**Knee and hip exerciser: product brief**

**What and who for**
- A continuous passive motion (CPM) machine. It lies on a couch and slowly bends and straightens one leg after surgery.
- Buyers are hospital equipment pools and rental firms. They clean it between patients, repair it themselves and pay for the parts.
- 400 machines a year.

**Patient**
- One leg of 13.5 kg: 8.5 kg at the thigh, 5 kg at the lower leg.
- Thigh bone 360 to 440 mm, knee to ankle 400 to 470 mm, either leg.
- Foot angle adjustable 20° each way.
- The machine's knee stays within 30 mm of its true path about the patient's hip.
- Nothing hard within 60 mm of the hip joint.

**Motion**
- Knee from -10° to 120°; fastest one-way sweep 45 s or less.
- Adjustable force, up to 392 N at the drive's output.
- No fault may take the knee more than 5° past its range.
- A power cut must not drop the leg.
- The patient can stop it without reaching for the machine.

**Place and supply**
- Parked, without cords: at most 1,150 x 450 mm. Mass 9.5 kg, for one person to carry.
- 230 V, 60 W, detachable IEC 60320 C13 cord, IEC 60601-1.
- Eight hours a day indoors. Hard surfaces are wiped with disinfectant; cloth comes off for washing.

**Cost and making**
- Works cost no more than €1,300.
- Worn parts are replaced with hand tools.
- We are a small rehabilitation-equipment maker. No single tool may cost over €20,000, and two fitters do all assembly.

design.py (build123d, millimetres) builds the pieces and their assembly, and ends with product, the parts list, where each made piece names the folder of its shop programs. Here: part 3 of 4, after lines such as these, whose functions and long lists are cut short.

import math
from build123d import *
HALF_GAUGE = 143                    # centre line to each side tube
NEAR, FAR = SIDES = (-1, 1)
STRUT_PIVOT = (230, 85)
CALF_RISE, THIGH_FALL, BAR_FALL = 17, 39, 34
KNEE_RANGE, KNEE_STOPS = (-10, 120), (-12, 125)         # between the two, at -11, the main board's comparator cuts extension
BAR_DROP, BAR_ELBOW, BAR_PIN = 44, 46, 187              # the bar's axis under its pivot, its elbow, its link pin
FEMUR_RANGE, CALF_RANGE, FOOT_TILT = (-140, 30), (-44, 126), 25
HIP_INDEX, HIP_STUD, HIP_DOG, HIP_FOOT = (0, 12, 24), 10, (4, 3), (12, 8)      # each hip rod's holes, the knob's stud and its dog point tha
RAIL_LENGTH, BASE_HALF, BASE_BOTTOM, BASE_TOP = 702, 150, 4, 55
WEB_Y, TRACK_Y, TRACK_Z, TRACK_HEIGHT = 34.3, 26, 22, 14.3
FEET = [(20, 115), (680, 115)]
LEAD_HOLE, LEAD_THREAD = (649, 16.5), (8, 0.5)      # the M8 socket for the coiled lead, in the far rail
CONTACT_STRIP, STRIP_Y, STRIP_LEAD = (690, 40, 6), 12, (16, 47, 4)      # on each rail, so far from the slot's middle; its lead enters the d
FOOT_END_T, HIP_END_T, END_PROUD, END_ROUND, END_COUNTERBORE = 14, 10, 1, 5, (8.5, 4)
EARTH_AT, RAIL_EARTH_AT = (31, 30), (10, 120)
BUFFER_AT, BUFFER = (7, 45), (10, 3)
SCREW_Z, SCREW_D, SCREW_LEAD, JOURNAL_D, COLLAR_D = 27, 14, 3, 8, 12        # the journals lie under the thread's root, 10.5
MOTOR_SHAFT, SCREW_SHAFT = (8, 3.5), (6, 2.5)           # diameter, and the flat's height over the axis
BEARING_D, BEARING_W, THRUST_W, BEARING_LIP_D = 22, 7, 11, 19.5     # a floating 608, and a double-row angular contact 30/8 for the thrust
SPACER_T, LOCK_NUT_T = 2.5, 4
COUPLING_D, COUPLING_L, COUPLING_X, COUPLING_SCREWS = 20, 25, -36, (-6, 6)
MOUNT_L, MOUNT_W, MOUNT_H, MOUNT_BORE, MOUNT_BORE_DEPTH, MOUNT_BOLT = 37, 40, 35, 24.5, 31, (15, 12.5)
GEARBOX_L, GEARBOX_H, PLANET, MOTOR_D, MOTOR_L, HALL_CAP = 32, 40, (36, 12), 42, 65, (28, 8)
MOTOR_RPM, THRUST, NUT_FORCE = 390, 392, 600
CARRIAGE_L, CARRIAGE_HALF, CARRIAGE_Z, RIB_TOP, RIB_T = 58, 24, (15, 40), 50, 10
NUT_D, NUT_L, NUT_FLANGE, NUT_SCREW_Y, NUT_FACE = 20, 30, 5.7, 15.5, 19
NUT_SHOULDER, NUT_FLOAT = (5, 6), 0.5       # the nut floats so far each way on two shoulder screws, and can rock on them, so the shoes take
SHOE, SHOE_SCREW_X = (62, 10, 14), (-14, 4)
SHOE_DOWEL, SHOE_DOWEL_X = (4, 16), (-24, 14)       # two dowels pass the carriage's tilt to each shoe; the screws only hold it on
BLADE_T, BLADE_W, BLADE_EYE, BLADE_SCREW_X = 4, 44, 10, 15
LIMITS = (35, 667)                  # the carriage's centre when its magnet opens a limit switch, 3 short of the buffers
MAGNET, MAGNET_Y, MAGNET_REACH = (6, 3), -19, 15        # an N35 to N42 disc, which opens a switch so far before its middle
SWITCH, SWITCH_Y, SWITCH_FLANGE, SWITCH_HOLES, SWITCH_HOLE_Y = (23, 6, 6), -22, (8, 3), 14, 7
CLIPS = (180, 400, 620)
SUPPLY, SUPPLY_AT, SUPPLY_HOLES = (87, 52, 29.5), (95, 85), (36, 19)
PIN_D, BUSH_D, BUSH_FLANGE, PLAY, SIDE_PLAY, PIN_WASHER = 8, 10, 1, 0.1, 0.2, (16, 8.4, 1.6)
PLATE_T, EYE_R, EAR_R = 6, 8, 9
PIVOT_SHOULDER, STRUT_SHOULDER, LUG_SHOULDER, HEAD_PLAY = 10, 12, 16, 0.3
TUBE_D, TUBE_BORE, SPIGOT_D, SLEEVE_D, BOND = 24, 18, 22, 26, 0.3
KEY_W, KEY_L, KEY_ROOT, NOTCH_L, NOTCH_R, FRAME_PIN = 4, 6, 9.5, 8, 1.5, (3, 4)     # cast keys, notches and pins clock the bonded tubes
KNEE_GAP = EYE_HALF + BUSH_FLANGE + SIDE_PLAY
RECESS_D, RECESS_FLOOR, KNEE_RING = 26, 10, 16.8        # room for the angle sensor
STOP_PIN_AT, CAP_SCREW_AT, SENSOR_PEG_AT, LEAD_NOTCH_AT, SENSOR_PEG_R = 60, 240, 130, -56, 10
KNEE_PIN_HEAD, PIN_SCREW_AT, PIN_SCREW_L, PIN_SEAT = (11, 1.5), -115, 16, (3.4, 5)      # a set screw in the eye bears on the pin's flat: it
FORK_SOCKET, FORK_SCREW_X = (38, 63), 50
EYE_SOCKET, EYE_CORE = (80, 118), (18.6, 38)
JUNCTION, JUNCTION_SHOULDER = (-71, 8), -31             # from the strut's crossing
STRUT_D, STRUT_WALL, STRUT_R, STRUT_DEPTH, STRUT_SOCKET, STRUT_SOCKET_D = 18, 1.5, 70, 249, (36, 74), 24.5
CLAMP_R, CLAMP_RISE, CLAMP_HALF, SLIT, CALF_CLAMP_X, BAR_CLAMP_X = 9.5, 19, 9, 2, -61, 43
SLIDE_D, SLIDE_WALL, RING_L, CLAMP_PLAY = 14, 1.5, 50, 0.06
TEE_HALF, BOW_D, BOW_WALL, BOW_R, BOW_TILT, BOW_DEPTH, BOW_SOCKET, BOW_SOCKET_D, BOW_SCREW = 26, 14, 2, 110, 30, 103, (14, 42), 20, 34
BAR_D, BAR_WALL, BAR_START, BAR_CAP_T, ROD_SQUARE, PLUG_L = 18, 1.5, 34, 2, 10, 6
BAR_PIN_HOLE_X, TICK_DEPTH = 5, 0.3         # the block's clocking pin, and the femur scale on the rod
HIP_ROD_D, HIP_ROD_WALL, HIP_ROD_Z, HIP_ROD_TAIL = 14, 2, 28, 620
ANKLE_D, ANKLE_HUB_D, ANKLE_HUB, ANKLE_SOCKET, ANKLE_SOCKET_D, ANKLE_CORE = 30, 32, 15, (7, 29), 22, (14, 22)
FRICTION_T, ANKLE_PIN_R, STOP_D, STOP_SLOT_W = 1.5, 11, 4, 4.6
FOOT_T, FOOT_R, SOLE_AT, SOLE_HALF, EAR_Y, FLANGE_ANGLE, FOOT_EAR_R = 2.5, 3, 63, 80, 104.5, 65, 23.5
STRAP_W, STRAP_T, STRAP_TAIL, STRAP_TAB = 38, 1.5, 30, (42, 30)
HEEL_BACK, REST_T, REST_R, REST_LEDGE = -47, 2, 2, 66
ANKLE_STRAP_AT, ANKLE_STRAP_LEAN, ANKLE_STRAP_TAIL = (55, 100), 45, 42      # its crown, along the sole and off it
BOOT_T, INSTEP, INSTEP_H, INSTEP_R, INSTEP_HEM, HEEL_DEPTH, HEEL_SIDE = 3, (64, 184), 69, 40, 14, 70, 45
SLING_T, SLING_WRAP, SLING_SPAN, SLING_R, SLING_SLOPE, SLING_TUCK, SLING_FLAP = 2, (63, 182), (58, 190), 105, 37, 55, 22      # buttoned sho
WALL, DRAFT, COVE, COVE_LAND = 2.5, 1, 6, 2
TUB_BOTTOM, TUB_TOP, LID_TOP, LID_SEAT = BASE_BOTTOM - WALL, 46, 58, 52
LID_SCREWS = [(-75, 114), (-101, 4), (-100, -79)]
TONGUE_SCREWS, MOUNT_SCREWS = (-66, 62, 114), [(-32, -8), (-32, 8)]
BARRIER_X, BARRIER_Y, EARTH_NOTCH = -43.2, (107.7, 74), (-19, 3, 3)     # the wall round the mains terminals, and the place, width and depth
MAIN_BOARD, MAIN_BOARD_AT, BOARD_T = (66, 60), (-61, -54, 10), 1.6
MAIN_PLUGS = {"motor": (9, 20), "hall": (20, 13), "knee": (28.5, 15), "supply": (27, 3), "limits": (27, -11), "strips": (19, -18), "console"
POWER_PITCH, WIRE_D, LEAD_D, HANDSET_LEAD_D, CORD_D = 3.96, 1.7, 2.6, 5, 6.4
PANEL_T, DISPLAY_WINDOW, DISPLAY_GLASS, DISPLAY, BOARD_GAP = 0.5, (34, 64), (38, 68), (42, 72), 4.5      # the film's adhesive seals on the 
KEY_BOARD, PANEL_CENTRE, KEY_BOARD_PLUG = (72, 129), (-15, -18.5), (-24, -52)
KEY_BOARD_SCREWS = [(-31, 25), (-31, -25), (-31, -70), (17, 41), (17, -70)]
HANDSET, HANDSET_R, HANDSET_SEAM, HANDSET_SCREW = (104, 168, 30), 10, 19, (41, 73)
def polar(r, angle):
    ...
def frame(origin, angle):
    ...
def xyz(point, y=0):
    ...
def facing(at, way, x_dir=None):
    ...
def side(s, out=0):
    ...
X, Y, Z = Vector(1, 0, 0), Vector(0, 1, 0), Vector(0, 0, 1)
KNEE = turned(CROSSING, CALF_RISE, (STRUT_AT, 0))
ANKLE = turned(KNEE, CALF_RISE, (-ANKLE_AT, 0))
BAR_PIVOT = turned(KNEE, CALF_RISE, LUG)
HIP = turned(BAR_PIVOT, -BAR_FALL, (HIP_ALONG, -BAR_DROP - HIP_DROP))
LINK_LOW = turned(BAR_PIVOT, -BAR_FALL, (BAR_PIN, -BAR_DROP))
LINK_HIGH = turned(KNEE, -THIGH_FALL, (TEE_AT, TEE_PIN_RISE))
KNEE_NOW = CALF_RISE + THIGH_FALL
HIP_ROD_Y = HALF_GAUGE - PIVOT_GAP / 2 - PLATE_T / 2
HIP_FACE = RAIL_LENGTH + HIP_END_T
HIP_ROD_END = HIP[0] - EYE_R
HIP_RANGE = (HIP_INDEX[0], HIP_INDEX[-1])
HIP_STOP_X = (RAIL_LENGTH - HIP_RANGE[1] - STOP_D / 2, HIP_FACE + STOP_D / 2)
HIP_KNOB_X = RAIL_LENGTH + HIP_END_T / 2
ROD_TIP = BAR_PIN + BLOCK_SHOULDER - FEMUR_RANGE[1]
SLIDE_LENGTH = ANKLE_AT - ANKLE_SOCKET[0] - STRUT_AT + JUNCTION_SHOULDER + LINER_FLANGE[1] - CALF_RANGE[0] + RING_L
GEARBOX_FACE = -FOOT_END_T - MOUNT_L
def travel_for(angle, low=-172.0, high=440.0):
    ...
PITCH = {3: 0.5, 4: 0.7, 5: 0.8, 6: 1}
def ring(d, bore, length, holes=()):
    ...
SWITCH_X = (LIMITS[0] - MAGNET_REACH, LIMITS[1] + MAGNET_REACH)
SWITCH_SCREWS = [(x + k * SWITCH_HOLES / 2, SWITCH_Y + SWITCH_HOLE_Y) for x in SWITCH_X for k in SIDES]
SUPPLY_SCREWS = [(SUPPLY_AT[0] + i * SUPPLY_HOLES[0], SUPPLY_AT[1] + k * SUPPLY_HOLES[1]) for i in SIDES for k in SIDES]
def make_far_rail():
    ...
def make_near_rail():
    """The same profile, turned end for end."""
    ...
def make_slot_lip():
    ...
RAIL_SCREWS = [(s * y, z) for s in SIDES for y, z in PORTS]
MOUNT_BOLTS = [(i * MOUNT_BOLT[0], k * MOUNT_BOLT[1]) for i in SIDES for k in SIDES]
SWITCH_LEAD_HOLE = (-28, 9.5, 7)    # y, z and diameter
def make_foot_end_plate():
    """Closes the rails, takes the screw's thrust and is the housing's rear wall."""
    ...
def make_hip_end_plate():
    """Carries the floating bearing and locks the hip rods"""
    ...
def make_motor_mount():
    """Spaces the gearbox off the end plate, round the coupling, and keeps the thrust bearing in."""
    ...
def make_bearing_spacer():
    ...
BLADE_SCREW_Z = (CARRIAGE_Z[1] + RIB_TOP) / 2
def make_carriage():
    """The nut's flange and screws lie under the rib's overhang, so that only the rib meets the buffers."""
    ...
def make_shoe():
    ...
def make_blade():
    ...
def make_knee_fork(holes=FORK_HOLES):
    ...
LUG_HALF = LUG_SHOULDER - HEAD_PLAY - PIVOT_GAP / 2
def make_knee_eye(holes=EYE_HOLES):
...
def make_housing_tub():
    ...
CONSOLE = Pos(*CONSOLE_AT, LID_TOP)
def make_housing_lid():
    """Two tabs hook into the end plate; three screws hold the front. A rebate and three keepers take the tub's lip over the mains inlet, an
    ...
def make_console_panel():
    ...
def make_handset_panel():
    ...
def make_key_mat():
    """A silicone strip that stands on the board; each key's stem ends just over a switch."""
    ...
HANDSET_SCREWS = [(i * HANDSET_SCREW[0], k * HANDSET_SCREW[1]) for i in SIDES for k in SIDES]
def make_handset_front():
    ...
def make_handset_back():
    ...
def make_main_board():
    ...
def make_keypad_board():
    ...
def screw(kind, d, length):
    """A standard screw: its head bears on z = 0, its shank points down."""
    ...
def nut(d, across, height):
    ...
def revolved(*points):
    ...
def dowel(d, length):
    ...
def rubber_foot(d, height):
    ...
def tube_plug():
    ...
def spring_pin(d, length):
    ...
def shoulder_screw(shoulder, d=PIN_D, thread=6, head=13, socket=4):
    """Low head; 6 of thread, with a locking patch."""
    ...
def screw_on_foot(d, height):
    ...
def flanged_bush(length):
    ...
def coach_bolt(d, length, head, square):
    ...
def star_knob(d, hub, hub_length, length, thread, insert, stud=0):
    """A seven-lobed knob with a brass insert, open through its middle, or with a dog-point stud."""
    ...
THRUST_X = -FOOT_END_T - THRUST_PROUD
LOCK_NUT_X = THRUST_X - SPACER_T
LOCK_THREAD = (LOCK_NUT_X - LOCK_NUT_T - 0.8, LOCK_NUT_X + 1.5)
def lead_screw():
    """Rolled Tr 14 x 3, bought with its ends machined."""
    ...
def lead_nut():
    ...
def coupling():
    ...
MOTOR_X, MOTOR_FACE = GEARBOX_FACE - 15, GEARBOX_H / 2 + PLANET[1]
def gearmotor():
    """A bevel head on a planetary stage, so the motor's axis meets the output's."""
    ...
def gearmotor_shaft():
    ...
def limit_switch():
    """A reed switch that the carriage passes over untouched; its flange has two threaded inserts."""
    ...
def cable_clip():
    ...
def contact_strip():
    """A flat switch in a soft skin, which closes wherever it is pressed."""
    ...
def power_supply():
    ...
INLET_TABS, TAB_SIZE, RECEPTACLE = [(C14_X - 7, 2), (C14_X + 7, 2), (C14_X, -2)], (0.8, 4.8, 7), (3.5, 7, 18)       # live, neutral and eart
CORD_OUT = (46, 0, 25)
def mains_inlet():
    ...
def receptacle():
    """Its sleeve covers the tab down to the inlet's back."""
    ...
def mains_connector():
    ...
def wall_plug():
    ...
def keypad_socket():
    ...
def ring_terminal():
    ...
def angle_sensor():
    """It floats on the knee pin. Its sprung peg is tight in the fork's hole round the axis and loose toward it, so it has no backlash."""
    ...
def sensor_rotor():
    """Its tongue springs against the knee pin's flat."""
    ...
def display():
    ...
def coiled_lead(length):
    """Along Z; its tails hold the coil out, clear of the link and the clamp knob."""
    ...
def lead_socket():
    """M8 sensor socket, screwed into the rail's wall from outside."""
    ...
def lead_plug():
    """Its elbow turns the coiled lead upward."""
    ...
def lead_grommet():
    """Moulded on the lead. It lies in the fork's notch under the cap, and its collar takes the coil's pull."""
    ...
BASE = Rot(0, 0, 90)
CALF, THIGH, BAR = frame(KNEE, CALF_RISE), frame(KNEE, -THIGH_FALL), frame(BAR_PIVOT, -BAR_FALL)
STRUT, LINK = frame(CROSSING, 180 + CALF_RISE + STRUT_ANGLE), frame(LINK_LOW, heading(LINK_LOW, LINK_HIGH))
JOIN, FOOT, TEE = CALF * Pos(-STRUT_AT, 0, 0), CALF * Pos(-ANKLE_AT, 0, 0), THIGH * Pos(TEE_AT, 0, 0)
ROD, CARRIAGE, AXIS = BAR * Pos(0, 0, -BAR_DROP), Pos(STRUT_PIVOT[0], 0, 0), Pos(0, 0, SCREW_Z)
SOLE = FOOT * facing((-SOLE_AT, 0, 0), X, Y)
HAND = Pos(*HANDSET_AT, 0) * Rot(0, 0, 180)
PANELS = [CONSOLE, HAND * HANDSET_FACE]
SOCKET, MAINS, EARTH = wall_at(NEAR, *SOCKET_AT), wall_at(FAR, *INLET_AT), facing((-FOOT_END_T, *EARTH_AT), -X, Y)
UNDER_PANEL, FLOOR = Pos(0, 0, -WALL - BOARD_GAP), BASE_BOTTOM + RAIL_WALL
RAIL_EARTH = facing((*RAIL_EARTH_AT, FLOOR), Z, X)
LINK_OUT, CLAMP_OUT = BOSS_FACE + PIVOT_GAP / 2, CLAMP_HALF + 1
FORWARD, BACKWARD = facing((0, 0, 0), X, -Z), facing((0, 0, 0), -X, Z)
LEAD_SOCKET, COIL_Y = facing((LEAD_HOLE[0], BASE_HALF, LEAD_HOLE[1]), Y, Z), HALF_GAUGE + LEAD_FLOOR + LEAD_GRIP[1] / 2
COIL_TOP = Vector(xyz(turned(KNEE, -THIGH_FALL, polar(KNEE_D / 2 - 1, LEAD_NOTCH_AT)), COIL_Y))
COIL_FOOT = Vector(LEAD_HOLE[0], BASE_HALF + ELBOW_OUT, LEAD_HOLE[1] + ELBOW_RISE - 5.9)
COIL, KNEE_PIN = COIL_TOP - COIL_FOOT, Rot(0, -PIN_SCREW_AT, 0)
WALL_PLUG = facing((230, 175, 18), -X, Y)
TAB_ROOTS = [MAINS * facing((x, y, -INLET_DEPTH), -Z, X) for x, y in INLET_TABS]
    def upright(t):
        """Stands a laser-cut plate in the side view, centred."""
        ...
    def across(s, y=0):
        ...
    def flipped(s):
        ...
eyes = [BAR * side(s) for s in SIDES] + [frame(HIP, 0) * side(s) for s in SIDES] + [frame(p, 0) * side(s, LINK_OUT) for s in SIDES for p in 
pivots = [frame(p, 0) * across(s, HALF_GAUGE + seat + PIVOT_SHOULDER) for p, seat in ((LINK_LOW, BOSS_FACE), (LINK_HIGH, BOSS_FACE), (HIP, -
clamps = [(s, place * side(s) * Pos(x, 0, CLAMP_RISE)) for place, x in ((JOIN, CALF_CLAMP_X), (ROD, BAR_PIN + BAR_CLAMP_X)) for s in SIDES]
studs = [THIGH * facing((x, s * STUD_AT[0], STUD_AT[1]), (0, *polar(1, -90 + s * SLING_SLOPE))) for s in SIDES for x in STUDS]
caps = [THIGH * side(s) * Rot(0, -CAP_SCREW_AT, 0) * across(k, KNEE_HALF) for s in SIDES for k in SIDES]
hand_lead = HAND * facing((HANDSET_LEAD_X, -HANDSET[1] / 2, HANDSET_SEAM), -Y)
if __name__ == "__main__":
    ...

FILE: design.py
    lip, shoe, fork, eye, knee_pin, cap, junction, tee = make_slot_lip(), make_shoe(), make_knee_fork(), make_knee_eye(), make_knee_pin(), make_knee_cap(), make_junction(), make_thigh_tee()
    calf_tube, thigh_tube, slide_tube, liner, guide_ring, ankle_block, friction_washer = make_calf_tube(), make_thigh_tube(), make_slide_tube(), make_slide_liner(), make_guide_ring(), make_ankle_block(), make_friction_washer()
    bar_arm, bar_tube, bar_cap, bar_rod, rod_plug, rod_eye = make_bar_arm(), make_bar_tube(), make_bar_cap(), make_bar_rod(), make_rod_plug(), make_rod_eye()
    link, hip_rod, hip_eye, keypad_board, key_mat = make_curved_link(), make_hip_rod(), make_hip_eye(), make_keypad_board(), make_key_mat()
    bush, knee_bush, frame_pin = flanged_bush(3), flanged_bush(5), spring_pin(*FRAME_PIN)
    thrust, floating = [AXIS * Pos(x, 0, 0) * FORWARD for x in (THRUST_X, RAIL_LENGTH)]
    rail_screw, case_screw, board_screw, small_knob, big_knob = screw("TAPPING", 4.2, 25), screw("TAPPING", 2.9, 9.5), screw("TAPPING", 2.2, 6.5), star_knob(26, 14, 5, 16, 5, 10), star_knob(38, 20, 8, 26.4, 8, 18)

    assembly = Compound(children=[
        BASE * make_near_rail(),  # Near rail-1
        BASE * make_far_rail(),  # Far rail-1
        *[BASE * place * lip for place in (Pos(RAIL_LENGTH, 0, 0) * Rot(0, 0, 180), Pos())],  # Slot lip
        *[BASE * Pos(RAIL_LENGTH / 2, s * (STRIP_Y + CONTACT_STRIP[1] / 2), BASE_TOP) * contact_strip() for s in SIDES],  # Contact strip
        BASE * make_foot_end_plate(),  # Foot end plate-1
        BASE * Pos(RAIL_LENGTH, 0, 0) * make_hip_end_plate(),  # Hip end plate-1
        *[BASE * Pos(x, y, z) * way * rail_screw for x, way in ((END_COUNTERBORE[1] - FOOT_END_T, BACKWARD), (HIP_FACE - END_COUNTERBORE[1], FORWARD)) for y, z in RAIL_SCREWS],  # Rail screw
        *[BASE * Pos(x, s * y, BASE_BOTTOM) * rubber_foot(25, BASE_BOTTOM) for s in SIDES for x, y in FEET],  # Base foot
        *[BASE * Pos(x, *BUFFER_AT) * way * rubber_foot(*BUFFER) for x, way in ((0, BACKWARD), (RAIL_LENGTH, FORWARD))],  # Buffer
        *[BASE * Pos(x, SWITCH_Y, FLOOR) * limit_switch() for x in SWITCH_X],  # Limit switch
        *[BASE * facing((x, y, BASE_BOTTOM), -Z) * screw("ISO7380", 3, 5) for x, y in SWITCH_SCREWS],  # Switch screw
        *[BASE * Pos(x, SWITCH_LEAD_HOLE[0] - 1, FLOOR) * cable_clip() for x in CLIPS],  # Cable clip
        BASE * Pos(*SUPPLY_AT, FLOOR) * power_supply(),  # Power supply-1
        *[BASE * facing((x, y, BASE_BOTTOM), -Z) * screw("ISO7380", 3, 6) for x, y in SUPPLY_SCREWS],  # Supply screw
        BASE * LEAD_SOCKET * lead_socket(),  # Lead socket-1
        BASE * LEAD_SOCKET * lead_plug(),  # Lead plug-1
        BASE * thrust * ring(BEARING_D, 13.1, THRUST_W),  # Thrust outer ring-1
        BASE * thrust * ring(12.5, JOURNAL_D, THRUST_W),  # Thrust inner ring-1
        BASE * floating * ring(BEARING_D, 13.1, BEARING_W),  # Bearing outer ring-1
        BASE * floating * ring(12.5, JOURNAL_D, BEARING_W),  # Bearing inner ring-1
        BASE * AXIS * lead_screw(),  # Lead screw-1
        BASE * AXIS * Pos(LOCK_NUT_X, 0, 0) * FORWARD * make_bearing_spacer(),  # Bearing spacer-1
        BASE * AXIS * Pos(LOCK_NUT_X, 0, 0) * BACKWARD * nut(JOURNAL_D, 13, LOCK_NUT_T),  # Lock nut-1
        BASE * AXIS * Pos(COUPLING_X, 0, 0) * coupling(),  # Coupling-1
        *[BASE * AXIS * Pos(COUPLING_X + x, 0, flat + 6) * screw("ISO4026", 4, 6) for x, (_, flat) in zip(COUPLING_SCREWS, (MOTOR_SHAFT, SCREW_SHAFT))],  # Coupling screw
        BASE * AXIS * Pos(-FOOT_END_T, 0, 0) * make_motor_mount(),  # Motor mount-1
        BASE * AXIS * gearmotor(),  # Gearmotor-1
        BASE * AXIS * gearmotor_shaft(),  # Gearmotor shaft-1
        *[BASE * AXIS * Pos(GEARBOX_FACE - GEARBOX_L, y, z) * BACKWARD * screw("ISO4762", 4, 80) for y, z in MOUNT_BOLTS],  # Motor bolt
        *[BASE * place * ring(8, 4.3, 0.5) for place in (EARTH, RAIL_EARTH)],  # Earth washer
        *[BASE * place * Pos(0, 0, 0.5) * ring_terminal() for place in (EARTH, RAIL_EARTH)],  # Earth terminal
        BASE * EARTH * Pos(0, 0, 1.3) * screw("ISO7380", 4, 8),  # Earth screw-1
        BASE * Pos(*RAIL_EARTH_AT, BASE_BOTTOM) * revolved((0, 0), (2, 0), (2, 9.5), (1.55, 10), (0, 10)),  # Earth stud-1
        BASE * RAIL_EARTH * Pos(0, 0, 1.3) * Rot(0, 0, 30) * nut(4, 7, 3.2),  # Earth nut-1
        BASE * CARRIAGE * make_carriage(),  # Carriage-1
        BASE * CARRIAGE * AXIS * Pos(NUT_FACE, 0, 0) * lead_nut(),  # Lead nut-1
        *[BASE * CARRIAGE * AXIS * Pos(NUT_FACE + NUT_SHOULDER[1], s * NUT_SCREW_Y, 0) * FORWARD * shoulder_screw(NUT_SHOULDER[1], NUT_SHOULDER[0], 4, 9, 3) for s in SIDES],  # Nut screw
        *[BASE * CARRIAGE * Pos(0, s * CARRIAGE_HALF, TRACK_Z) * flipped(-s) * shoe for s in SIDES],  # Shoe
        *[BASE * CARRIAGE * Pos(x, 0, TRACK_Z) * across(s, CARRIAGE_HALF + SHOE[1] - 0.52) * screw("ISO10642", 4, 20) for s in SIDES for x in SHOE_SCREW_X],  # Shoe screw
        *[BASE * CARRIAGE * Pos(x, 0, TRACK_Z) * across(s, CARRIAGE_HALF - SHOE_DOWEL[1] / 2) * dowel(*SHOE_DOWEL) for s in SIDES for x in SHOE_DOWEL_X],  # Shoe dowel

        BASE * frame(STRUT_PIVOT, 0) * upright(BLADE_T) * make_blade(),  # Blade-1
        *[BASE * CARRIAGE * Pos(i * BLADE_SCREW_X, 0, BLADE_SCREW_Z) * across(NEAR, BLADE_T / 2) * screw("ISO4762", 5, 12) for i in SIDES],  # Blade screw
        BASE * CARRIAGE * Pos(0, MAGNET_Y, CARRIAGE_Z[0]) * ring(MAGNET[0], 0, MAGNET[1]),  # Magnet-1
        *[BASE * frame(STRUT_PIVOT, 0) * across(k, BLADE_T / 2) * bush for k in SIDES],  # Pivot bush
        *[BASE * place * across(k, PLATE_T / 2) * bush for place in eyes for k in SIDES],  # Pivot bush
        BASE * make_housing_tub(),  # Housing tub-1
        BASE * make_housing_lid(),  # Housing lid-1
        *[BASE * facing((x, y, TUB_BOTTOM), -Z) * screw("ISO10642", 3, 12) for x, y in TUB_SCREWS[:3]],  # Tub screw
        *[BASE * facing((x, y, TUB_BOTTOM), -Z) * screw("ISO10642", 3, 16) for x, y in MOUNT_SCREWS],  # Mount screw
        BASE * Pos(-88, 40, TUB_BOTTOM) * rubber_foot(12, TUB_BOTTOM),  # Housing foot-1
        *[BASE * Pos(x, y, LID_TOP - 3) * case_screw for x, y in LID_SCREWS],  # Case screw
        *[BASE * HAND * facing((x, y, HANDSET_SEAM - 1 - WALL), -Z) * case_screw for x, y in HANDSET_SCREWS],  # Case screw
        BASE * Pos(MAIN_BOARD_AT) * make_main_board(),  # Main board-1
        *[BASE * Pos(x, y, MAIN_BOARD_AT[2] + BOARD_T) * screw("TAPPING", 2.9, 8) for x, y in MAIN_SCREWS],  # Main board screw
        BASE * MAINS * mains_inlet(),  # Mains inlet-1
        *[BASE * place * receptacle() for place in TAB_ROOTS],  # Tab receptacle
        BASE * MAINS * mains_connector(),  # Mains connector-1
        BASE * WALL_PLUG * wall_plug(),  # Wall plug-1
        BASE * SOCKET * keypad_socket(),  # Keypad socket-1
        BASE * SOCKET * Pos(0, 0, -WALL - 3) * nut(12, 15, 3),  # Socket nut-1
        BASE * SOCKET * revolved((6, 3), (7.5, 3), (7.5, 13), (5.5, 15), (5.5, 22), (0, 22), (0, 11), (6, 11)),  # Keypad plug-1
        BASE * SOCKET * revolved((2.5, 22), (4.2, 22), (3.4, 52), (2.5, 52)),  # Plug boot-1
        BASE * CONSOLE * Pos(0, 0, -PANEL_T) * make_console_panel(),  # Console panel-1
        BASE * PANELS[1] * Pos(0, 0, -PANEL_T) * make_handset_panel(),  # Handset panel-1
        *[BASE * face * UNDER_PANEL * Pos(0, 0, -BOARD_T) * keypad_board for face in PANELS],  # Keypad board
        *[BASE * face * UNDER_PANEL * display() for face in PANELS],  # Display
        *[BASE * face * UNDER_PANEL * key_mat for face in PANELS],  # Key mat
        *[BASE * face * UNDER_PANEL * facing((x, y, -BOARD_T), -Z) * board_screw for face in PANELS for x, y in KEY_BOARD_SCREWS],  # Keypad screw
        BASE * HAND * make_handset_back(),  # Handset back-1
        BASE * HAND * make_handset_front(),  # Handset front-1
        BASE * hand_lead * revolved((2.5, -5.5), (5, -5.5), (5, -WALL - 0.2), (3.5, -WALL - 0.2), (3.5, 0.1), (5, 0.1), (3.4, 40), (2.5, 40)),  # Strain relief-1
        BASE * STRUT * make_strut(),  # Strut-1
        BASE * STRUT * Pos(STRUT_DEPTH, 0, 0) * make_strut_clevis(),  # Strut clevis-1
        BASE * frame(STRUT_PIVOT, 0) * across(NEAR, CLEVIS_HEAD + HEAD_PLAY) * shoulder_screw(STRUT_SHOULDER),  # Strut pin-1
        *[BASE * JOIN * side(s) * junction for s in SIDES],  # Junction
        *[BASE * JOIN * side(s) * Pos(JUNCTION_SHOULDER, 0, 0) * BACKWARD * liner for s in SIDES],  # Slide liner
        *[BASE * CALF * side(s) * Pos(-EYE_SOCKET[0], 0, 0) * BACKWARD * calf_tube for s in SIDES],  # Calf tube
        *[BASE * CALF * side(s) * eye for s in SIDES],  # Knee eye
        *[BASE * CALF * side(s) * KNEE_PIN * across(FAR) * knee_pin for s in SIDES],  # Knee pin
        *[BASE * CALF * side(s) * KNEE_PIN * Pos(PIN_SEAT[0] + PIN_SCREW_L, 0, 0) * FORWARD * screw("ISO4026", 4, PIN_SCREW_L) for s in SIDES],  # Pin screw
        *[BASE * BAR * side(s) * across(FAR, LUG_HALF + HEAD_PLAY) * shoulder_screw(LUG_SHOULDER) for s in SIDES],  # Lug pin
        *[BASE * place * across(-s, CLAMP_HALF) * coach_bolt(5, 30, 13, 3.5) for s, place in clamps],  # Clamp bolt
        *[BASE * place * across(s, CLAMP_HALF) * ring(10, 5.3, 1) for s, place in clamps],  # Clamp washer
        *[BASE * place * across(s, CLAMP_OUT) * small_knob for s, place in clamps],  # Clamp knob
        *[BASE * THIGH * side(s) * fork for s in SIDES],  # Knee fork
        *[BASE * THIGH * side(s) * across(-k, -KNEE_GAP) * knee_bush for s in SIDES for k in SIDES],  # Knee bush
        *[BASE * THIGH * side(s) * facing(xyz(polar(KNEE_RING, STOP_PIN_AT), -14), Y) * dowel(STOP_D, 28) for s in SIDES],  # Stop pin
        *[BASE * place * cap for place in caps],  # Knee cap
        *[BASE * place * Pos(KNEE_RING, 0, CAP_SCREW_SEAT) * screw("ISO7380", 3, 8) for place in caps],  # Cap screw
        BASE * THIGH * side(FAR) * Rot(0, -SENSOR_PEG_AT, 0) * across(FAR, KNEE_PIN_HALF) * angle_sensor(),  # Angle sensor-1
        BASE * CALF * side(FAR) * KNEE_PIN * across(FAR, KNEE_PIN_HALF + 0.1) * sensor_rotor(),  # Sensor rotor-1
        BASE * THIGH * side(FAR) * Rot(0, -LEAD_NOTCH_AT, 0) * lead_grommet(),  # Lead grommet-1
        BASE * facing(COIL_FOOT, COIL, COIL.cross(Y).cross(-COIL)) * coiled_lead(COIL.length),  # Coiled lead-1
        *[BASE * THIGH * side(s) * Pos(FORK_SOCKET[0], 0, 0) * FORWARD * thigh_tube for s in SIDES],  # Thigh tube
        *[BASE * TEE * side(s) * Rot(0, 0, 90 + 90 * s) * tee for s in SIDES],  # Thigh tee
        *[BASE * TEE * side(s) * Pos(TEE_HALF, 0, 0) * FORWARD * tube_plug() for s in SIDES],  # Tube plug
        *[BASE * TEE * side(s) * across(s, -SLEEVE_D / 2) * frame_pin for s in SIDES],  # Frame pin
        *[BASE * ROD * side(s) * Pos(BAR_PIN + BAR_PIN_HOLE_X, 0, BAR_WALL - BAR_D / 2 - SIDE_PLAY - FRAME_PIN[1]) * frame_pin for s in SIDES],  # Frame pin
        BASE * TEE * make_thigh_bow(),  # Thigh bow-1
        *[BASE * THIGH * side(s) * facing((FORK_SCREW_X, 0, -SLEEVE_D / 2), -Z) * screw("ISO7380", 3, 5) for s in SIDES],  # Tube screw
        *[BASE * TEE * facing(mirrored(BOW_ROOT + BOW_WAY * BOW_SCREW - BOW_SCREW_WAY * BOW_SOCKET_D / 2, s), -mirrored(BOW_SCREW_WAY, s)) * screw("ISO7380", 3, 5) for s in SIDES],  # Tube screw
        BASE * THIGH * facing((0, 0, -SLING_DEPTH), Z, -Y) * make_thigh_sling(),  # Thigh sling-1
        *[BASE * place * revolved((0, -4), (2, -4), (2, SLING_T + 0.02), (7, SLING_T + 0.02), (6.6, 3.4), (4, 4.4), (0, 4.8)) for place in studs],  # Stud cap
        *[BASE * place * Pos(0, 0, -SLING_T - 2) * ring(11, 4, 2) for place in studs],  # Stud socket
        *[BASE * BAR * side(s) * upright(PLATE_T) * bar_arm for s in SIDES],  # Bar arm
        *[BASE * ROD * side(s) * Pos(BAR_START, 0, 0) * FORWARD * bar_tube for s in SIDES],  # Bar tube
        *[BASE * ROD * side(s) * Pos(BAR_START, 0, 0) * BACKWARD * bar_cap for s in SIDES],  # Bar cap
        BASE * ROD * side(NEAR) * Pos(BAR_PIN, 0, 0) * make_near_bar_block(),  # Near bar block-1
        BASE * ROD * side(FAR) * Pos(BAR_PIN, 0, 0) * make_far_bar_block(),  # Far bar block-1
        *[BASE * ROD * side(s) * Pos(ROD_TIP, 0, 0) * bar_rod for s in SIDES],  # Bar rod
        *[BASE * ROD * side(s) * Pos(ROD_TIP, 0, 0) * BACKWARD * rod_plug for s in SIDES],  # Rod plug
        *[BASE * ROD * side(s) * Pos(ROD_TIP - PLUG_L + 0.22, 0, 0) * BACKWARD * screw("ISO10642", 4, 16) for s in SIDES],  # Plug screw
        *[BASE * frame(HIP, -BAR_FALL) * side(s) * upright(PLATE_T) * rod_eye for s in SIDES],  # Rod eye
        *[BASE * LINK * side(s, LINK_OUT) * upright(PLATE_T) * link for s in SIDES],  # Curved link
        *[BASE * place * shoulder_screw(PIVOT_SHOULDER) for place in pivots],  # Pivot pin
        *[BASE * place * Pos(0, 0, -PIN_WASHER[2]) * ring(*PIN_WASHER) for place in pivots],  # Pivot washer
        *[BASE * facing((HIP_ROD_END, s * HIP_ROD_Y, HIP_ROD_Z), -X, -Y * s) * hip_rod for s in SIDES],  # Hip rod
        *[BASE * frame(HIP, 0) * Pos(0, s * HIP_ROD_Y, 0) * upright(PLATE_T) * hip_eye for s in SIDES],  # Hip eye
        *[BASE * facing((x, s * (HIP_ROD_Y + HIP_ROD_D / 2 - 0.5), HIP_ROD_Z), -Y * s) * spring_pin(STOP_D, 18) for x in HIP_STOP_X for s in SIDES],  # Hip stop pin
        *[BASE * Pos(HIP[0], s * HIP_ROD_Y, HIP[1] + HIP_EYE[0]) * screw_on_foot(*HIP_FOOT) for s in SIDES],  # Hip foot
        *[BASE * Pos(HIP_KNOB_X, 0, HIP_ROD_Z) * across(s, HIP_ROD_Y + HIP_ROD_D / 2 + HIP_STUD) * star_knob(32, 16, 6, 19, 6, 0, stud=HIP_STUD) for s in SIDES],  # Hip knob
        *[BASE * FOOT * side(s) * Pos(ANKLE_SOCKET[0], 0, 0) * FORWARD * slide_tube for s in SIDES],  # Slide tube
        *[BASE * FOOT * side(s) * Pos(ANKLE_SOCKET[0] + SLIDE_LENGTH - RING_L, 0, 0) * FORWARD * guide_ring for s in SIDES],  # Guide ring
        *[BASE * FOOT * side(s) * Pos(ANKLE_SOCKET[0] + SLIDE_LENGTH - RING_L / 2, 0, -8) * spring_pin(3, 16) for s in SIDES],  # Ring pin
        *[BASE * FOOT * side(s) * flipped(s) * ankle_block for s in SIDES],  # Ankle block
        *[BASE * FOOT * across(s, EAR_Y) * friction_washer for s in SIDES],  # Friction washer
        *[BASE * FOOT * Pos(ANKLE_PIN_R, 0, 0) * across(s, EAR_Y - FOOT_T + 0.2) * spring_pin(STOP_D, 12) for s in SIDES],  # Tilt pin
        BASE * SOLE * make_foot_plate(),  # Foot plate-1
        *[BASE * FOOT * facing((0, s * (EAR_Y - FOOT_T), 0), -Y * s, X) * coach_bolt(PIN_D, 75, 20, 5) for s in SIDES],  # Ankle bolt
        *[BASE * FOOT * across(s, HALF_GAUGE + ANKLE_HUB) * ring(*PIN_WASHER) for s in SIDES],  # Ankle washer
        *[BASE * FOOT * across(s, HALF_GAUGE + ANKLE_HUB + PIN_WASHER[2]) * big_knob for s in SIDES],  # Ankle knob
        BASE * SOLE * Pos(0, 0, FOOT_T) * Rot(0, 0, -90) * make_heel_rest(),  # Heel rest-1
        *[BASE * SOLE * Pos(x, y, FOOT_T + REST_T) * revolved((1.5, -0.9), (2.1, -0.9), (2.1, 0), (3.15, 0), (3.15, 1.5), (1.5, 1.5)) for x, y in REST_SCREWS],  # Rest nut
        *[BASE * SOLE * facing((x, y, 0), -Z) * screw("ISO10642", 3, 6) for x, y in REST_SCREWS],  # Rest screw
        BASE * SOLE * Pos(0, 0, FOOT_T) * make_pad_backing(),  # Pad backing-1
        BASE * SOLE * Pos(0, 0, FOOT_T + REST_T) * make_sole_pad(),  # Sole pad-1
        BASE * SOLE * Pos(0, sum(STRAP_RUN) / 2, -STRAP_T) * Rot(0, 0, 90) * make_boot_strap(),  # Boot strap-1
        BASE * SOLE * Pos(0, STRAP_RUN[0] + STRAP_TAB[1] / 2, -2 * STRAP_T) * make_strap_tab(),  # Strap tab-1
        BASE * SOLE * Pos(0, sum(INSTEP) / 2, PAD_TOP + INSTEP_H) * Rot(0, 180, 0) * make_instep_wrap(),  # Instep wrap-1
        BASE * SOLE * Pos(0, HEEL_BACK + REST_T, PAD_TOP + HEEL_DEPTH / 2) * Rot(-90, 0, 0) * make_heel_cup(),  # Heel cup-1
        BASE * SOLE * Pos(0, *ANKLE_STRAP_AT) * Rot(180 - ANKLE_STRAP_LEAN, 0, 0) * make_ankle_strap(),  # Ankle strap-1
    ])

    # ------------------------------------------------------------ the product
    NAME, COPY = {NEAR: "near", FAR: "far"}, {NEAR: 1, FAR: 2}
    DARK, STEEL, BLACK, CLOTH = "#3b3d41 paint", "chrome", "black plastic", "#1b1b1c fabric"
    MOTOR = "right-angle gear motor 24 V DC 35 W, planetary and bevel 17:1, 0.76 N m at 2.1 A, with Hall sensor"
    THRUST_BEARING, KNEE_LEAD = "double-row angular contact ball bearing 30/8-2RS, 8 x 22 x 11", "coiled cable 4 x 0.14 mm2, polyurethane, with moulded M8 angle plug"
    SCREW_SET, SENSOR, CORD = "lead screw Tr14x3 with flanged bronze nut", "two-track hollow-shaft potentiometer 2 x 10k", "mains cord 3 x 0.75 mm2 with angled C13 connector and earthed plug"

    def made(name, material, finish, **more):
        return {name: {"folder": name.lower().replace(" ", "_"), "material": material, "finish": finish, **more}}

    def unit(name, finish, material, grams, *threads, **more):
        return {"bought": name, "finish": finish, "material": material, "grams": grams, **({"threads": list(threads)} if threads else {}), **more}

    def thread(male, d, start, end, pitch=None):
        start, end = [(0, 0, p) if isinstance(p, (int, float)) else p for p in (start, end)]
        return {"male": male, "d": d, "pitch": pitch or PITCH.get(d, 1.25), "from": start, "to": end}

    def pin(shoulder):
        return unit(f"low-head shoulder screw 8 x {shoulder}, M6, stainless, with locking patch", "stainless steel", "stainless steel 303", 4 + 0.4 * shoulder, thread(True, 6, -shoulder, -shoulder - 6))

    def n(name, *numbers):
        return [f"{name}-{k}" for k in numbers or (1,)]

    def upto(name, last, first=1):
        return n(name, *range(first, last + 1))

    def of(s, *names):
        return [f"{name}-{COPY[s]}" for name in names]

    def both(*names):
        return of(NEAR, *names) + of(FAR, *names)

    def bar_block_of(s):
        return f"{NAME[s].title()} bar block-1"

    def bushes(k):
        return n("Pivot bush", 2 * k + 1, 2 * k + 2)

    def way(place, v):
        return tuple((place * Pos(v)).position - place.position)

    def point(place, *v):
        return tuple((place * Pos(*v)).position)

    def world(v):
        return tuple(round(c, 6) for c in point(BASE, *v))

    def put(copies, towards=None, travel=60, path=(), **more):
        way_in = {"path": [world(move) for move in path]} if path else {} if towards is None else {"from": world(towards), "travel": travel}
        return {"put": [copies] if isinstance(copies, str) else copies, **way_in, **more}

    def group(name, *steps):
        return {"group": name, "steps": list(steps)}

    def bush_steps(k):
        return [put(copy, Y * s, 12) for copy, s in zip(bushes(k), SIDES)]

    def clamp_steps(s, k):
        return [put(f"Clamp bolt-{k}", -Y * s, 40), put(f"Clamp washer-{k}", Y * s, 25), put(f"Clamp knob-{k}", Y * s, 25)]

    def keypad_steps(k):
        return [put(f"Key mat-{k}", -Z, 20), group(f"keypad {k}", put(f"Keypad board-{k}"), put(f"Display-{k}", Z, 15)), put(f"@keypad {k}", -Z, 25), put(upto("Keypad screw", 5 * k, 5 * k - 4), -Z, 20)]

    def pivot(at, y):
        return {"at": world(xyz(at, y)), "axis": world(Y)}

    def hinge(name, on, moves, at, y=0, **more):
        return {"name": name, "type": "hinge", "on": on, "moves": moves, **pivot(at, y), **more}

    def slide(name, on, moves, at, axis, travel, **more):
        return {"name": name, "type": "slide", "on": on, "moves": moves, "at": world(at), "axis": world(axis), "range": travel, **more}

    def cable(d, colour, *corners, on="base", bend=3.4):
        """Straight runs between the corners, which are bent at so many diameters."""
        corners = [Vector(c) for c in corners]
        ways = [(b - a).normalized() for a, b in zip(corners, corners[1:])]
        through = [(corners[0], ways[0])]
        for corner, before, after in zip(corners[1:], ways, ways[1:]):
            back = bend * d * math.tan(math.radians(before.get_angle(after) / 2))
            through += [(corner - before * back, before), (corner + after * back, after)]
        return {"d": d, "finish": f"{colour} rubber", "through": [[on, world(p), world(w)] for p, w in [*through, (corners[-1], ways[-1])]]}

    def plug(name, top, pin=0):
        """A lead's first two corners: on the main board, and above it."""
        x, y = MAIN_BOARD_AT[0] + MAIN_PLUGS[name][0] + pin * POWER_PITCH / 2, MAIN_BOARD_AT[1] + MAIN_PLUGS[name][1]
        return (x, y, MAIN_BOARD_AT[2] + BOARD_T), (x, y, top)

    def over_mount(name, y, pin=0, aside=0):
        """From the main board up, and across the motor mount as far as y."""
        foot, (x, start, top) = plug(name, SCREW_Z + MOUNT_H / 2 + 2, pin)
        return foot, (x + aside, start, top), (x + aside, y, top)

    def limit_wire(k, lane=1):
        """From the first four ways of the main board's five-way plug down to the hole in the end plate."""
        (x, y, z), _ = plug("limits", 0)
        y += 2 * lane + k - 1
        return (x, y, z), (x, y, 22 + k), (-23 - lane - 0.5 * k, -42, 20 + k), (-23 - lane, LIMIT_Y + 0.7 * lane, LIMIT_Z + k)

    SHIN, FEMUR, DOWN_BAR = Vector(way(CALF, X)), Vector(way(THIGH, X)), Vector(way(BAR, X))
    TRAVEL = [travel_for(angle) for angle in KNEE_RANGE]
    LENGTHS = {"near femur": 0, "far femur": 0, "near hip extension": 0, "far hip extension": 0}
    LONGEST = {**LENGTHS, "near femur": FEMUR_RANGE[1], "far femur": FEMUR_RANGE[1]}
    UNLOCKED = {f"{NAME[s]} hip knob": 360 * (HIP_DOG[1] + 1) / PITCH[6] for s in SIDES}
    CARRIAGE_SPEED = MOTOR_RPM * SCREW_LEAD / 60
    LIVE, NEUTRAL, PROTECTIVE = [point(place, 0, 0, RECEPTACLE[2]) for place in TAB_ROOTS]
    NOTCH_Z, HALL_LANE = TUB_TOP - EARTH_NOTCH[2] / 2, (BARRIER_X - 3.3, 42)
    TERMINAL_X, TERMINAL_Z, CAP_Y = SUPPLY_AT[0] - SUPPLY[0] / 2 - 10, FLOOR + 19, MOTOR_FACE + MOTOR_L + HALL_CAP[1] / 2
    CONSOLE_PLUG, HANDSET_PLUG = [point(face * UNDER_PANEL, *KEY_BOARD_PLUG, -BOARD_T - 2.5) for face in PANELS]
    SOCKET_BACK, CORD_END, (LIMIT_Y, LIMIT_Z, _) = point(SOCKET, 0, 0, -12), point(MAINS, *CORD_OUT), SWITCH_LEAD_HOLE

    product = {
        "name": "Knee and hip CPM machine",
        "yearly": 400,
        "pieces": {
            **made("Near rail", "aluminium 6063-T6", "white paint"), **made("Far rail", "aluminium 6063-T6", "white paint"), **made("Slot lip", "TPE", "white plastic"),
            **made("Foot end plate", "aluminium 6061-T6", "black paint"), **made("Hip end plate", "aluminium 6061-T6", "white paint"),
            **made("Motor mount", "aluminium 6061-T6", "aluminium"), **made("Bearing spacer", "stainless steel 303", "stainless steel"),
            **made("Carriage", "aluminium 6061-T6", "aluminium"), **made("Shoe", "acetal (POM)", "white plastic"), **made("Blade", "stainless steel 304", "stainless steel"),
            **made("Housing tub", "ABS V0", BLACK), **made("Housing lid", "ABS V0", BLACK), **made("Handset back", "ABS", BLACK), **made("Handset front", "ABS", BLACK),
            **made("Console panel", "PET", "#c6c6c9 plastic"), **made("Handset panel", "PET", "#c6c6c9 plastic"), **made("Key mat", "silicone", "#77799c plastic"),
            **made("Main board", "FR4", "green plastic"), **made("Keypad board", "FR4", "green plastic"),
            **made("Strut", "stainless steel 304", STEEL), **made("Strut clevis", "stainless steel 304", STEEL), **made("Thigh bow", "stainless steel 304", STEEL),
            **made("Junction", "aluminium A356", DARK), **made("Knee eye", "aluminium A356", DARK), **made("Knee fork", "aluminium A356", DARK), **made("Thigh tee", "aluminium A356", DARK),
            **made("Near bar block", "aluminium A356", DARK), **made("Far bar block", "aluminium A356", DARK), **made("Ankle block", "aluminium A356", DARK),
            **made("Calf tube", "aluminium 6061-T6", "#4a4c52 paint"), **made("Thigh tube", "aluminium 6061-T6", "#4a4c52 paint"), **made("Curved link", "aluminium 5052-H32", DARK),
            **made("Knee pin", "stainless steel 303", "stainless steel"), **made("Knee cap", "ABS", "#3b3d41 plastic"),
            **made("Bar arm", "stainless steel 304", STEEL), **made("Bar tube", "stainless steel 304", STEEL), **made("Bar cap", "stainless steel 304", STEEL),
            **made("Bar rod", "stainless steel 304", STEEL), **made("Rod eye", "stainless steel 304", STEEL), **made("Rod plug", "acetal (POM)", "white plastic"),
            **made("Hip rod", "stainless steel 304", STEEL), **made("Hip eye", "stainless steel 304", STEEL),
            **made("Slide tube", "stainless steel 304", STEEL), **made("Slide liner", "acetal (POM)", BLACK), **made("Guide ring", "acetal (POM)", "white plastic"), **made("Friction washer", "rubber NBR", "black rubber"),
            **made("Foot plate", "aluminium 5052-H32", "#b4b7b6 paint"), **made("Heel rest", "aluminium 5052-H32", "black paint"),
            **made("Sole pad", "fabric", CLOTH), **made("Pad backing", "fabric", CLOTH), **made("Boot strap", "fabric", CLOTH), **made("Ankle strap", "fabric", CLOTH),
            **made("Strap tab", "fabric", CLOTH), **made("Instep wrap", "fabric", CLOTH), **made("Heel cup", "fabric", CLOTH), **made("Thigh sling", "fabric", CLOTH),
            **{name: {"bought": size} for name, size in {
                "Rail screw": "TAPPING 4.2x25", "Switch screw": "ISO7380 M3x5", "Case screw": "TAPPING 2.9x9.5", "Main board screw": "TAPPING 2.9x8", "Keypad screw": "TAPPING 2.2x6.5",
                "Supply screw": "ISO7380 M3x6", "Earth screw": "ISO7380 M4x8", "Cap screw": "ISO7380 M3x8", "Tube screw": "ISO7380 M3x5", "Coupling screw": "ISO4026 M4x6",
                "Motor bolt": "ISO4762 M4x80", "Pin screw": "ISO4026 M4x16", "Blade screw": "ISO4762 M5x12", "Earth stud": "STUD M4x10", "Earth nut": "ISO4032 M4",
                "Shoe screw": "ISO10642 M4x20", "Shoe dowel": "ISO2338 4x16", "Plug screw": "ISO10642 M4x16", "Tub screw": "ISO10642 M3x12", "Mount screw": "ISO10642 M3x16", "Rest screw": "ISO10642 M3x6", "Rest nut": "CLINCH M3",
                "Lock nut": "ISO4035 M8x1", "Clamp washer": "ISO7089 M5", "Ankle washer": "ISO7089 M8", "Pivot washer": "ISO7089 M8",
                "Magnet": "MAGNET 6x3", "Bearing outer ring": "BEARING 608", "Bearing inner ring": "BEARING 608",
                "Base foot": "FOOT 25x4", "Housing foot": "FOOT 12x1.5", "Buffer": "FOOT 10x3"}.items()},
            "Gearmotor": unit(MOTOR, "zinc steel", "steel", 590), "Gearmotor shaft": unit(MOTOR, "steel", "steel", 14),
            "Thrust outer ring": unit(THRUST_BEARING, "steel", "bearing steel 100Cr6", 14), "Thrust inner ring": unit(THRUST_BEARING, "steel", "bearing steel 100Cr6", 6),
            "Nut screw": unit("low-head shoulder screw 5 x 6, M4, with locking patch", "steel", "alloy steel 42CrMo4", 3, thread(True, 4, -NUT_SHOULDER[1], -NUT_SHOULDER[1] - 6)),
            "Lead screw": unit(SCREW_SET, "steel", "steel C45", 690, thread(True, JOURNAL_D, (LOCK_THREAD[1], 0, 0), (LOCK_THREAD[0], 0, 0), 1)),
            "Lead nut": unit(SCREW_SET, "bronze", "phosphor bronze", 60),
            "Coupling": unit("jaw coupling 20 x 25, bores 8 and 6, 3 N m", "aluminium", "aluminium 6061-T6", 16, *[thread(False, 4, (x, 0, COUPLING_D / 2), (x, 0, flat)) for x, (_, flat) in zip(COUPLING_SCREWS, (MOTOR_SHAFT, SCREW_SHAFT))]),
            "Limit switch": unit("flange-mount reed switch 23 x 14 x 6, normally closed, opens at 2.5 mT, 0.25 A 175 V", BLACK, "PBT-GF30", 3,
                                 *[thread(False, 3, *[(k * SWITCH_HOLES / 2, SWITCH_HOLE_Y, z) for z in (0, SWITCH_FLANGE[1])]) for k in SIDES]),
            "Cable clip": unit("self-adhesive cable clip", "white plastic", "PA6", 0.3),
            "Contact strip": unit("flat contact strip 690 x 40 x 6, two-wire, with end resistor and lead", "grey rubber", "TPE", 80),
            "Power supply": unit("enclosed medical power supply 90-264 V to 24 V 65 W", BLACK, "PC V0", 190, *[thread(False, 3, (x - SUPPLY_AT[0], y - SUPPLY_AT[1], 0), (x - SUPPLY_AT[0], y - SUPPLY_AT[1], 6)) for x, y in SUPPLY_SCREWS]),
            "Mains inlet": unit("snap-in mains inlet IEC 60320 C14 250 V with two-pole switch and two fuses T1A", BLACK, "PA6 V0", 40),
            "Tab receptacle": unit("push-on receptacle 4.8 x 0.8, fully insulated, 250 V 10 A", "#2458b8 plastic", "PA6 V0", 0.8),
            "Mains connector": unit(CORD, BLACK, "PVC", 25), "Wall plug": unit("earthed mains plug 250 V 16 A", BLACK, "PVC", 35),
            "Ring pin": unit("spring pin ISO 8752 3x16", "stainless steel", "stainless spring steel 301", 0.6), "Tilt pin": unit("spring pin ISO 8752 4x12", "stainless steel", "stainless spring steel 301", 0.8),
            "Frame pin": unit("spring pin ISO 8752 3x4", "stainless steel", "stainless spring steel 301", 0.15), "Hip foot": unit("rubber buffer 12 x 8 with stud M3x6", "black rubber", "rubber NR", 3, thread(True, 3, 0, 6)),
            "Hip stop pin": unit("spring pin ISO 8752 4x18", "stainless steel", "stainless spring steel 301", 1.1), "Stop pin": unit("hardened dowel pin ISO 8734 4 m6 x 28", "steel", "bearing steel 100Cr6", 2.7),
            "Earth washer": unit("toothed lock washer DIN 6797 M4", "zinc steel", "spring steel", 0.1), "Earth terminal": unit("crimp ring terminal M4", "brass", "brass C260", 1),
            "Keypad socket": unit("round panel socket M12, 6 poles", STEEL, "brass C360", 12, thread(True, 12, 3, 11, 1), thread(True, 12, 0, -12, 1)),
            "Socket nut": unit("panel nut M12x1", STEEL, "brass C360", 2, thread(False, 12, 0, 3, 1)),
            "Keypad plug": unit("round cable plug M12, 6 poles", STEEL, "brass C360", 14, thread(False, 12, 3, 11, 1)), "Plug boot": unit("round cable plug M12, 6 poles", "black rubber", "TPE", 2),
            "Strain relief": unit("strain relief, moulded on the 5 mm lead", "black rubber", "TPE", 2), "Lead grommet": unit("strain relief, moulded on the coiled lead", "black rubber", "TPU", 0.2),
            "Lead socket": unit("round panel socket M8, 4 poles, front mounting, with lead", STEEL, "brass C360", 4, thread(True, LEAD_THREAD[0], 0, -4, LEAD_THREAD[1]), thread(True, 8, 2, 9, 1)),
            "Lead plug": unit(KNEE_LEAD, "black rubber", "TPU", 4, thread(False, 8, 3, 9, 1)),

            "Display": unit("graphic LCD 128 x 64, 5 V 0.1 W", "#8f968a plastic", "glass", 20),
            "Angle sensor": unit(SENSOR, BLACK, "PA6-GF30", 2), "Sensor rotor": unit(SENSOR, "white plastic", "acetal (POM)", 0.2),
            "Coiled lead": unit(KNEE_LEAD, "black rubber", "TPU", 25),
            "Pivot bush": unit("flanged polymer bush 8 x 10 x 3", "#4a4c52 plastic", "acetal (POM)", 0.3), "Knee bush": unit("flanged bronze bush 8 x 10 x 5", "bronze", "phosphor bronze", 2.1),
            "Strut pin": pin(STRUT_SHOULDER), "Lug pin": pin(LUG_SHOULDER), "Pivot pin": pin(PIVOT_SHOULDER),
            "Clamp bolt": unit("coach bolt DIN 603 M5x30, stainless", "stainless steel", "stainless steel 304", 6, thread(True, 5, -14, -30)),
            "Ankle bolt": unit("coach bolt DIN 603 M8x75, stainless", "stainless steel", "stainless steel 304", 36, thread(True, PIN_D, -53, -75)),
            "Clamp knob": unit("star knob 26, M5 through", BLACK, "PA6-GF30", 9, thread(False, 5, 0, 10)), "Ankle knob": unit("star knob 38, M8 through", BLACK, "PA6-GF30", 24, thread(False, PIN_D, 0, 18)),
            "Hip knob": unit("star knob 32 with stud M6x10 and dog point 4 x 3", BLACK, "PA6-GF30", 15, thread(True, 6, 0, -HIP_STUD)),
            "Tube plug": unit("ribbed tube plug for 18 bore", "#3b3d41 plastic", "TPE", 2),
            "Stud cap": unit("press stud 14, cap", STEEL, "brass C260", 1), "Stud socket": unit("press stud 14, socket", STEEL, "brass C260", 0.7)},
        "bodies": {
            "base": [],
            "screw": ["Lead screw-1", "Bearing spacer-1", "Lock nut-1", "Coupling-1", "Gearmotor shaft-1", *both("Coupling screw"), "Thrust inner ring-1", "Bearing inner ring-1"],
            "carriage": ["Carriage-1", "Lead nut-1", "Blade-1", "Magnet-1", *both("Nut screw", "Blade screw", "Shoe"), *upto("Shoe screw", 4), *upto("Shoe dowel", 4), *bushes(0)],
            "calf": ["Strut-1", "Strut clevis-1", "Strut pin-1", "Sensor rotor-1", *both("Junction", "Slide liner", "Calf tube", "Knee eye", "Knee pin", "Pin screw", "Lug pin", "Clamp bolt", "Clamp washer", "Clamp knob")],
            "thigh": ["Thigh bow-1", "Thigh sling-1", "Angle sensor-1", "Lead grommet-1", *both("Knee fork", "Thigh tube", "Thigh tee", "Frame pin", "Tube plug", "Stop pin"), *n("Pivot pin", 3, 4), *n("Pivot washer", 3, 4),
                      *[c for name in ("Knee bush", "Knee cap", "Cap screw", "Tube screw", "Stud cap", "Stud socket") for c in upto(name, 4)]],
            "foot plate": ["Foot plate-1", "Heel rest-1", "Sole pad-1", "Pad backing-1", "Boot strap-1", "Strap tab-1", "Instep wrap-1", "Heel cup-1", "Ankle strap-1", *both("Rest nut", "Rest screw", "Ankle bolt", "Ankle washer", "Ankle knob")],
            **{f"{NAME[s]} {body}": copies for s in SIDES for body, copies in {
                "bar": [*of(s, "Bar arm", "Bar tube", "Bar cap", "Pivot pin", "Pivot washer"), bar_block_of(s), f"Frame pin-{COPY[s] + 2}", *bushes(COPY[s]), *[f"Clamp {p}-{COPY[s] + 2}" for p in ("bolt", "washer", "knob")]],
                "rod": [*of(s, "Bar rod", "Rod plug", "Plug screw", "Rod eye"), *bushes(2 + COPY[s])],
                "link": [*of(s, "Curved link"), *bushes(3 + 2 * COPY[s]), *bushes(4 + 2 * COPY[s])],
                "hip rod": [*of(s, "Hip rod", "Hip eye", "Hip foot", "Hip stop pin"), f"Hip stop pin-{2 + COPY[s]}", f"Pivot pin-{4 + COPY[s]}", f"Pivot washer-{4 + COPY[s]}"],
                "hip knob": of(s, "Hip knob"),
                "foot slide": of(s, "Slide tube", "Guide ring", "Ring pin", "Ankle block", "Friction washer", "Tilt pin")}.items()}},
        # Welds are TIG. Glue is a two-part structural epoxy; adhesive film under panels, feet, buffers, clips and contact strips.
        # Keys, pins and tube screws clock each bonded tube; calf and thigh frame then cure on one alignment bar through both knee bores.
        # The drive's lock nut and all machine screws of drive and carriage go in with thread locker.
        # Both straps and the instep wrap are sewn at one end and close with hook and loop at the other
        "joins": [
            ["Strut clevis-1", "Strut-1", "weld"], ["Mains inlet-1", "Housing tub-1", "snap"], ["Earth stud-1", "Far rail-1", "press"], ["Mains connector-1", "Mains inlet-1", "press"], ["Housing foot-1", "Housing tub-1", "glue"],
            ["Console panel-1", "Housing lid-1", "glue"], ["Handset panel-1", "Handset front-1", "glue"], ["Console panel-1", "Display-1", "glue"], ["Handset panel-1", "Display-2", "glue"],
            ["Buffer-1", "Foot end plate-1", "glue"], ["Buffer-2", "Hip end plate-1", "glue"],
            ["Contact strip-1", "Near rail-1", "glue"], ["Contact strip-2", "Far rail-1", "glue"],
            *[[f"Base foot-{k}", "Near rail-1" if k < 3 else "Far rail-1", "glue"] for k in range(1, 5)],
            ["Bearing inner ring-1", "Lead screw-1", "press"], ["Strap tab-1", "Boot strap-1", "sew"], ["Magnet-1", "Carriage-1", "glue"], *[[clip, "Near rail-1", "glue"] for clip in upto("Cable clip", len(CLIPS))],
            *[[piece, "Sole pad-1", "sew"] for piece in ("Pad backing-1", "Boot strap-1", "Instep wrap-1", "Heel cup-1")], ["Ankle strap-1", "Heel cup-1", "sew"],
            *[[copy, "Carriage-1", "press"] for copy in upto("Shoe dowel", 4)],
            *[[copy, "Heel rest-1", "press"] for copy in both("Rest nut")], *[[copy, "Mains inlet-1", "press"] for copy in upto("Tab receptacle", len(INLET_TABS))],
            *[[f"Stud socket-{k}", f"Stud cap-{k}", "press"] for k in range(1, 5)], *[[f"Knee bush-{k}", f"Knee fork-{(k + 1) // 2}", "press"] for k in range(1, 5)],
            *[[c, holder, "press"] for k, holder in enumerate(["Blade-1", *both("Bar arm"), *both("Rod eye"), *n("Curved link", 1, 1, 2, 2)]) for c in bushes(k)],
            *[join for s in SIDES for join in [
                [*of(s, "Display", "Keypad board"), "solder"], [*of(s, "Bar arm", "Bar tube"), "weld"], [*of(s, "Bar cap", "Bar tube"), "weld"], [*of(s, "Rod eye", "Bar rod"), "weld"], [*of(s, "Hip eye", "Hip rod"), "weld"],
                [*of(s, "Junction"), "Strut-1", "glue"], [*of(s, "Calf tube", "Junction"), "glue"], [*of(s, "Calf tube", "Knee eye"), "glue"], [*of(s, "Slide tube", "Ankle block"), "glue"],
                [*of(s, "Thigh tee"), "Thigh bow-1", "glue"], [*of(s, "Thigh tube", "Thigh tee"), "glue"], [*of(s, "Thigh tube", "Knee fork"), "glue"], [*of(s, "Bar tube"), bar_block_of(s), "glue"],
                [*of(s, "Frame pin", "Thigh tee"), "press"], [f"Frame pin-{COPY[s] + 2}", bar_block_of(s), "press"], [*of(s, "Stop pin", "Knee fork"), "press"], [*of(s, "Ring pin", "Slide tube"), "press"], [*of(s, "Tilt pin", "Ankle block"), "press"], [*of(s, "Tube plug", "Thigh tube"), "press"],
                *[[pin, *of(s, "Hip rod"), "press"] for pin in n("Hip stop pin", COPY[s], COPY[s] + 2)]]]],
        "bends": [[lip, "Blade-1"] for lip in both("Slot lip")],
        "joints": [
            # The limit switches end the carriage's own stroke. Where the leg comes straight moves with the thigh slide, so extension is cut by the knee's angle, 1 degree before the knee's stop.
            slide("carriage", "base", "carriage", (STRUT_PIVOT[0], 0, TRACK_Z), X, [x - STRUT_PIVOT[0] for x in LIMITS], after=LONGEST),
            {"name": "screw", "type": "hinge", "on": "base", "moves": "screw", "at": (0, 0, SCREW_Z), "axis": world(X)},
            hinge("strut pivot", "carriage", "calf", STRUT_PIVOT),
            hinge("knee", "calf", "thigh", KNEE, range=[angle - KNEE_NOW for angle in KNEE_STOPS], after=LENGTHS),
            *[joint for s in SIDES for joint in [
                slide(f"{NAME[s]} hip extension", "base", f"{NAME[s]} hip rod", (RAIL_LENGTH, s * HIP_ROD_Y, HIP_ROD_Z), X, HIP_RANGE, holds_by=of(s, "Hip knob", "Hip rod"), after={"carriage": 0, "near femur": 0, "far femur": 0, **UNLOCKED}),
                {"name": f"{NAME[s]} hip knob", "type": "screw", "on": "base", "moves": f"{NAME[s]} hip knob", "at": world((HIP_KNOB_X, s * BASE_HALF, HIP_ROD_Z)), "axis": world(Y * s), "pitch": PITCH[6],
                 "range": [0, 360 * HIP_STUD / PITCH[6]], "comes_out": True},
                hinge(f"{NAME[s]} hip", f"{NAME[s]} hip rod", f"{NAME[s]} rod", HIP, s * HALF_GAUGE),
                slide(f"{NAME[s]} femur", f"{NAME[s]} rod", f"{NAME[s]} bar", point(ROD * side(s), BAR_PIN + BAR_CLAMP_X, 0, 0), -DOWN_BAR, FEMUR_RANGE, holds_by=[bar_block_of(s), *of(s, "Bar rod")],
                      after={"carriage": 0, "near hip extension": 0, "far hip extension": 0}),
                hinge(f"{NAME[s]} link", "thigh", f"{NAME[s]} link", LINK_HIGH, s * (HALF_GAUGE + LINK_OUT)),
                slide(f"{NAME[s]} calf length", "calf", f"{NAME[s]} foot slide", point(JOIN * side(s), CALF_CLAMP_X, 0, 0), SHIN, CALF_RANGE, holds_by=of(s, "Slide liner", "Slide tube"))]],
            # Each ankle knob squeezes its rubber washer with some 2200 N; at a friction of 0.5 the two hold 25 N m, against 8 from the foot.
            hinge("foot tilt", "near foot slide", "foot plate", ANKLE, -EAR_Y, range=[-FOOT_TILT, FOOT_TILT], holds_by=["Friction washer-1", "Foot plate-1"])],
        "loops": [{"between": ["foot plate", "far foot slide"], **pivot(ANKLE, EAR_Y)},
                  *[loop for s in SIDES for loop in [{"between": [f"{NAME[s]} bar", "calf"], **pivot(BAR_PIVOT, s * HALF_GAUGE)},
                                                     {"between": [f"{NAME[s]} link", f"{NAME[s]} bar"], **pivot(LINK_LOW, s * (HALF_GAUGE + LINK_OUT))}]]],
        "couples": [{"follows": "screw", "drive": "carriage", "ratio": -360 / SCREW_LEAD, "between": ["Lead screw-1", "Lead nut-1"], "unit": True}],
        "stops": [*[{"joint": "knee", "at": angle - KNEE_NOW, "between": ["Stop pin-1", "Knee eye-1"]} for angle in KNEE_STOPS],
                  *[{"joint": "foot tilt", "at": s * FOOT_TILT, "between": ["Tilt pin-1", "Foot plate-1"]} for s in SIDES],
                  *[{"joint": f"{NAME[s]} {joint}", "at": at, "between": pair} for s in SIDES for joint, at, pair in [
                      ("femur", FEMUR_RANGE[0], of(s, "Rod plug", "Bar cap")), ("femur", FEMUR_RANGE[1], [*of(s, "Rod plug"), bar_block_of(s)]),
                      ("calf length", CALF_RANGE[0], of(s, "Guide ring", "Slide liner")), ("calf length", CALF_RANGE[1], of(s, "Ankle block", "Junction")),
                      ("hip extension", HIP_RANGE[0], [f"Hip stop pin-{COPY[s] + 2}", "Hip end plate-1"]), ("hip extension", HIP_RANGE[1], [*of(s, "Hip stop pin"), "Hip end plate-1"])]]],
        # The 42 x 65 motor gives 0.056 N m at 2.1 A and 5900 rpm, 7000 idle; through 17:1 at 80% that is 0.76 N m. Greased, at a friction of 0.12, the screw is 37.7% efficient and the nut pushes with 600 N.
        # The shoes' friction leaves 490 N of it on the strut pin, for the force setting of 392. The current limit of 2.5 A gives the peak. Top speed is needed only in flexion, where the load is light.
        # A 13.5 kg leg asks most where it is lifted from -10 degrees: 270 N on the pin with the longest femur, or 0.63 N m to break away at a friction of 0.18. Screw and shoes hold it without power.
        "drives": [{"joint": "carriage", "by": ["Gearmotor-1", "Gearmotor shaft-1"], "rated": NUT_FORCE, "peak": 1.26 * NUT_FORCE, "speed": CARRIAGE_SPEED, "brake": False}],
        "tools": [{"on": "Heel rest-1", "at": point(BASE * FOOT, -20, 0, HEEL_BACK + REST_T), "payload_kg": 5}, {"on": "Thigh sling-1", "at": point(BASE * THIGH, sum(SLING_SPAN) / 2, 0, -SLING_DEPTH), "payload_kg": 8.5}],
        "springs": [{"copy": "Coiled lead-1", "from": ["base", world(COIL_FOOT)], "to": ["thigh", world(COIL_TOP)]}],
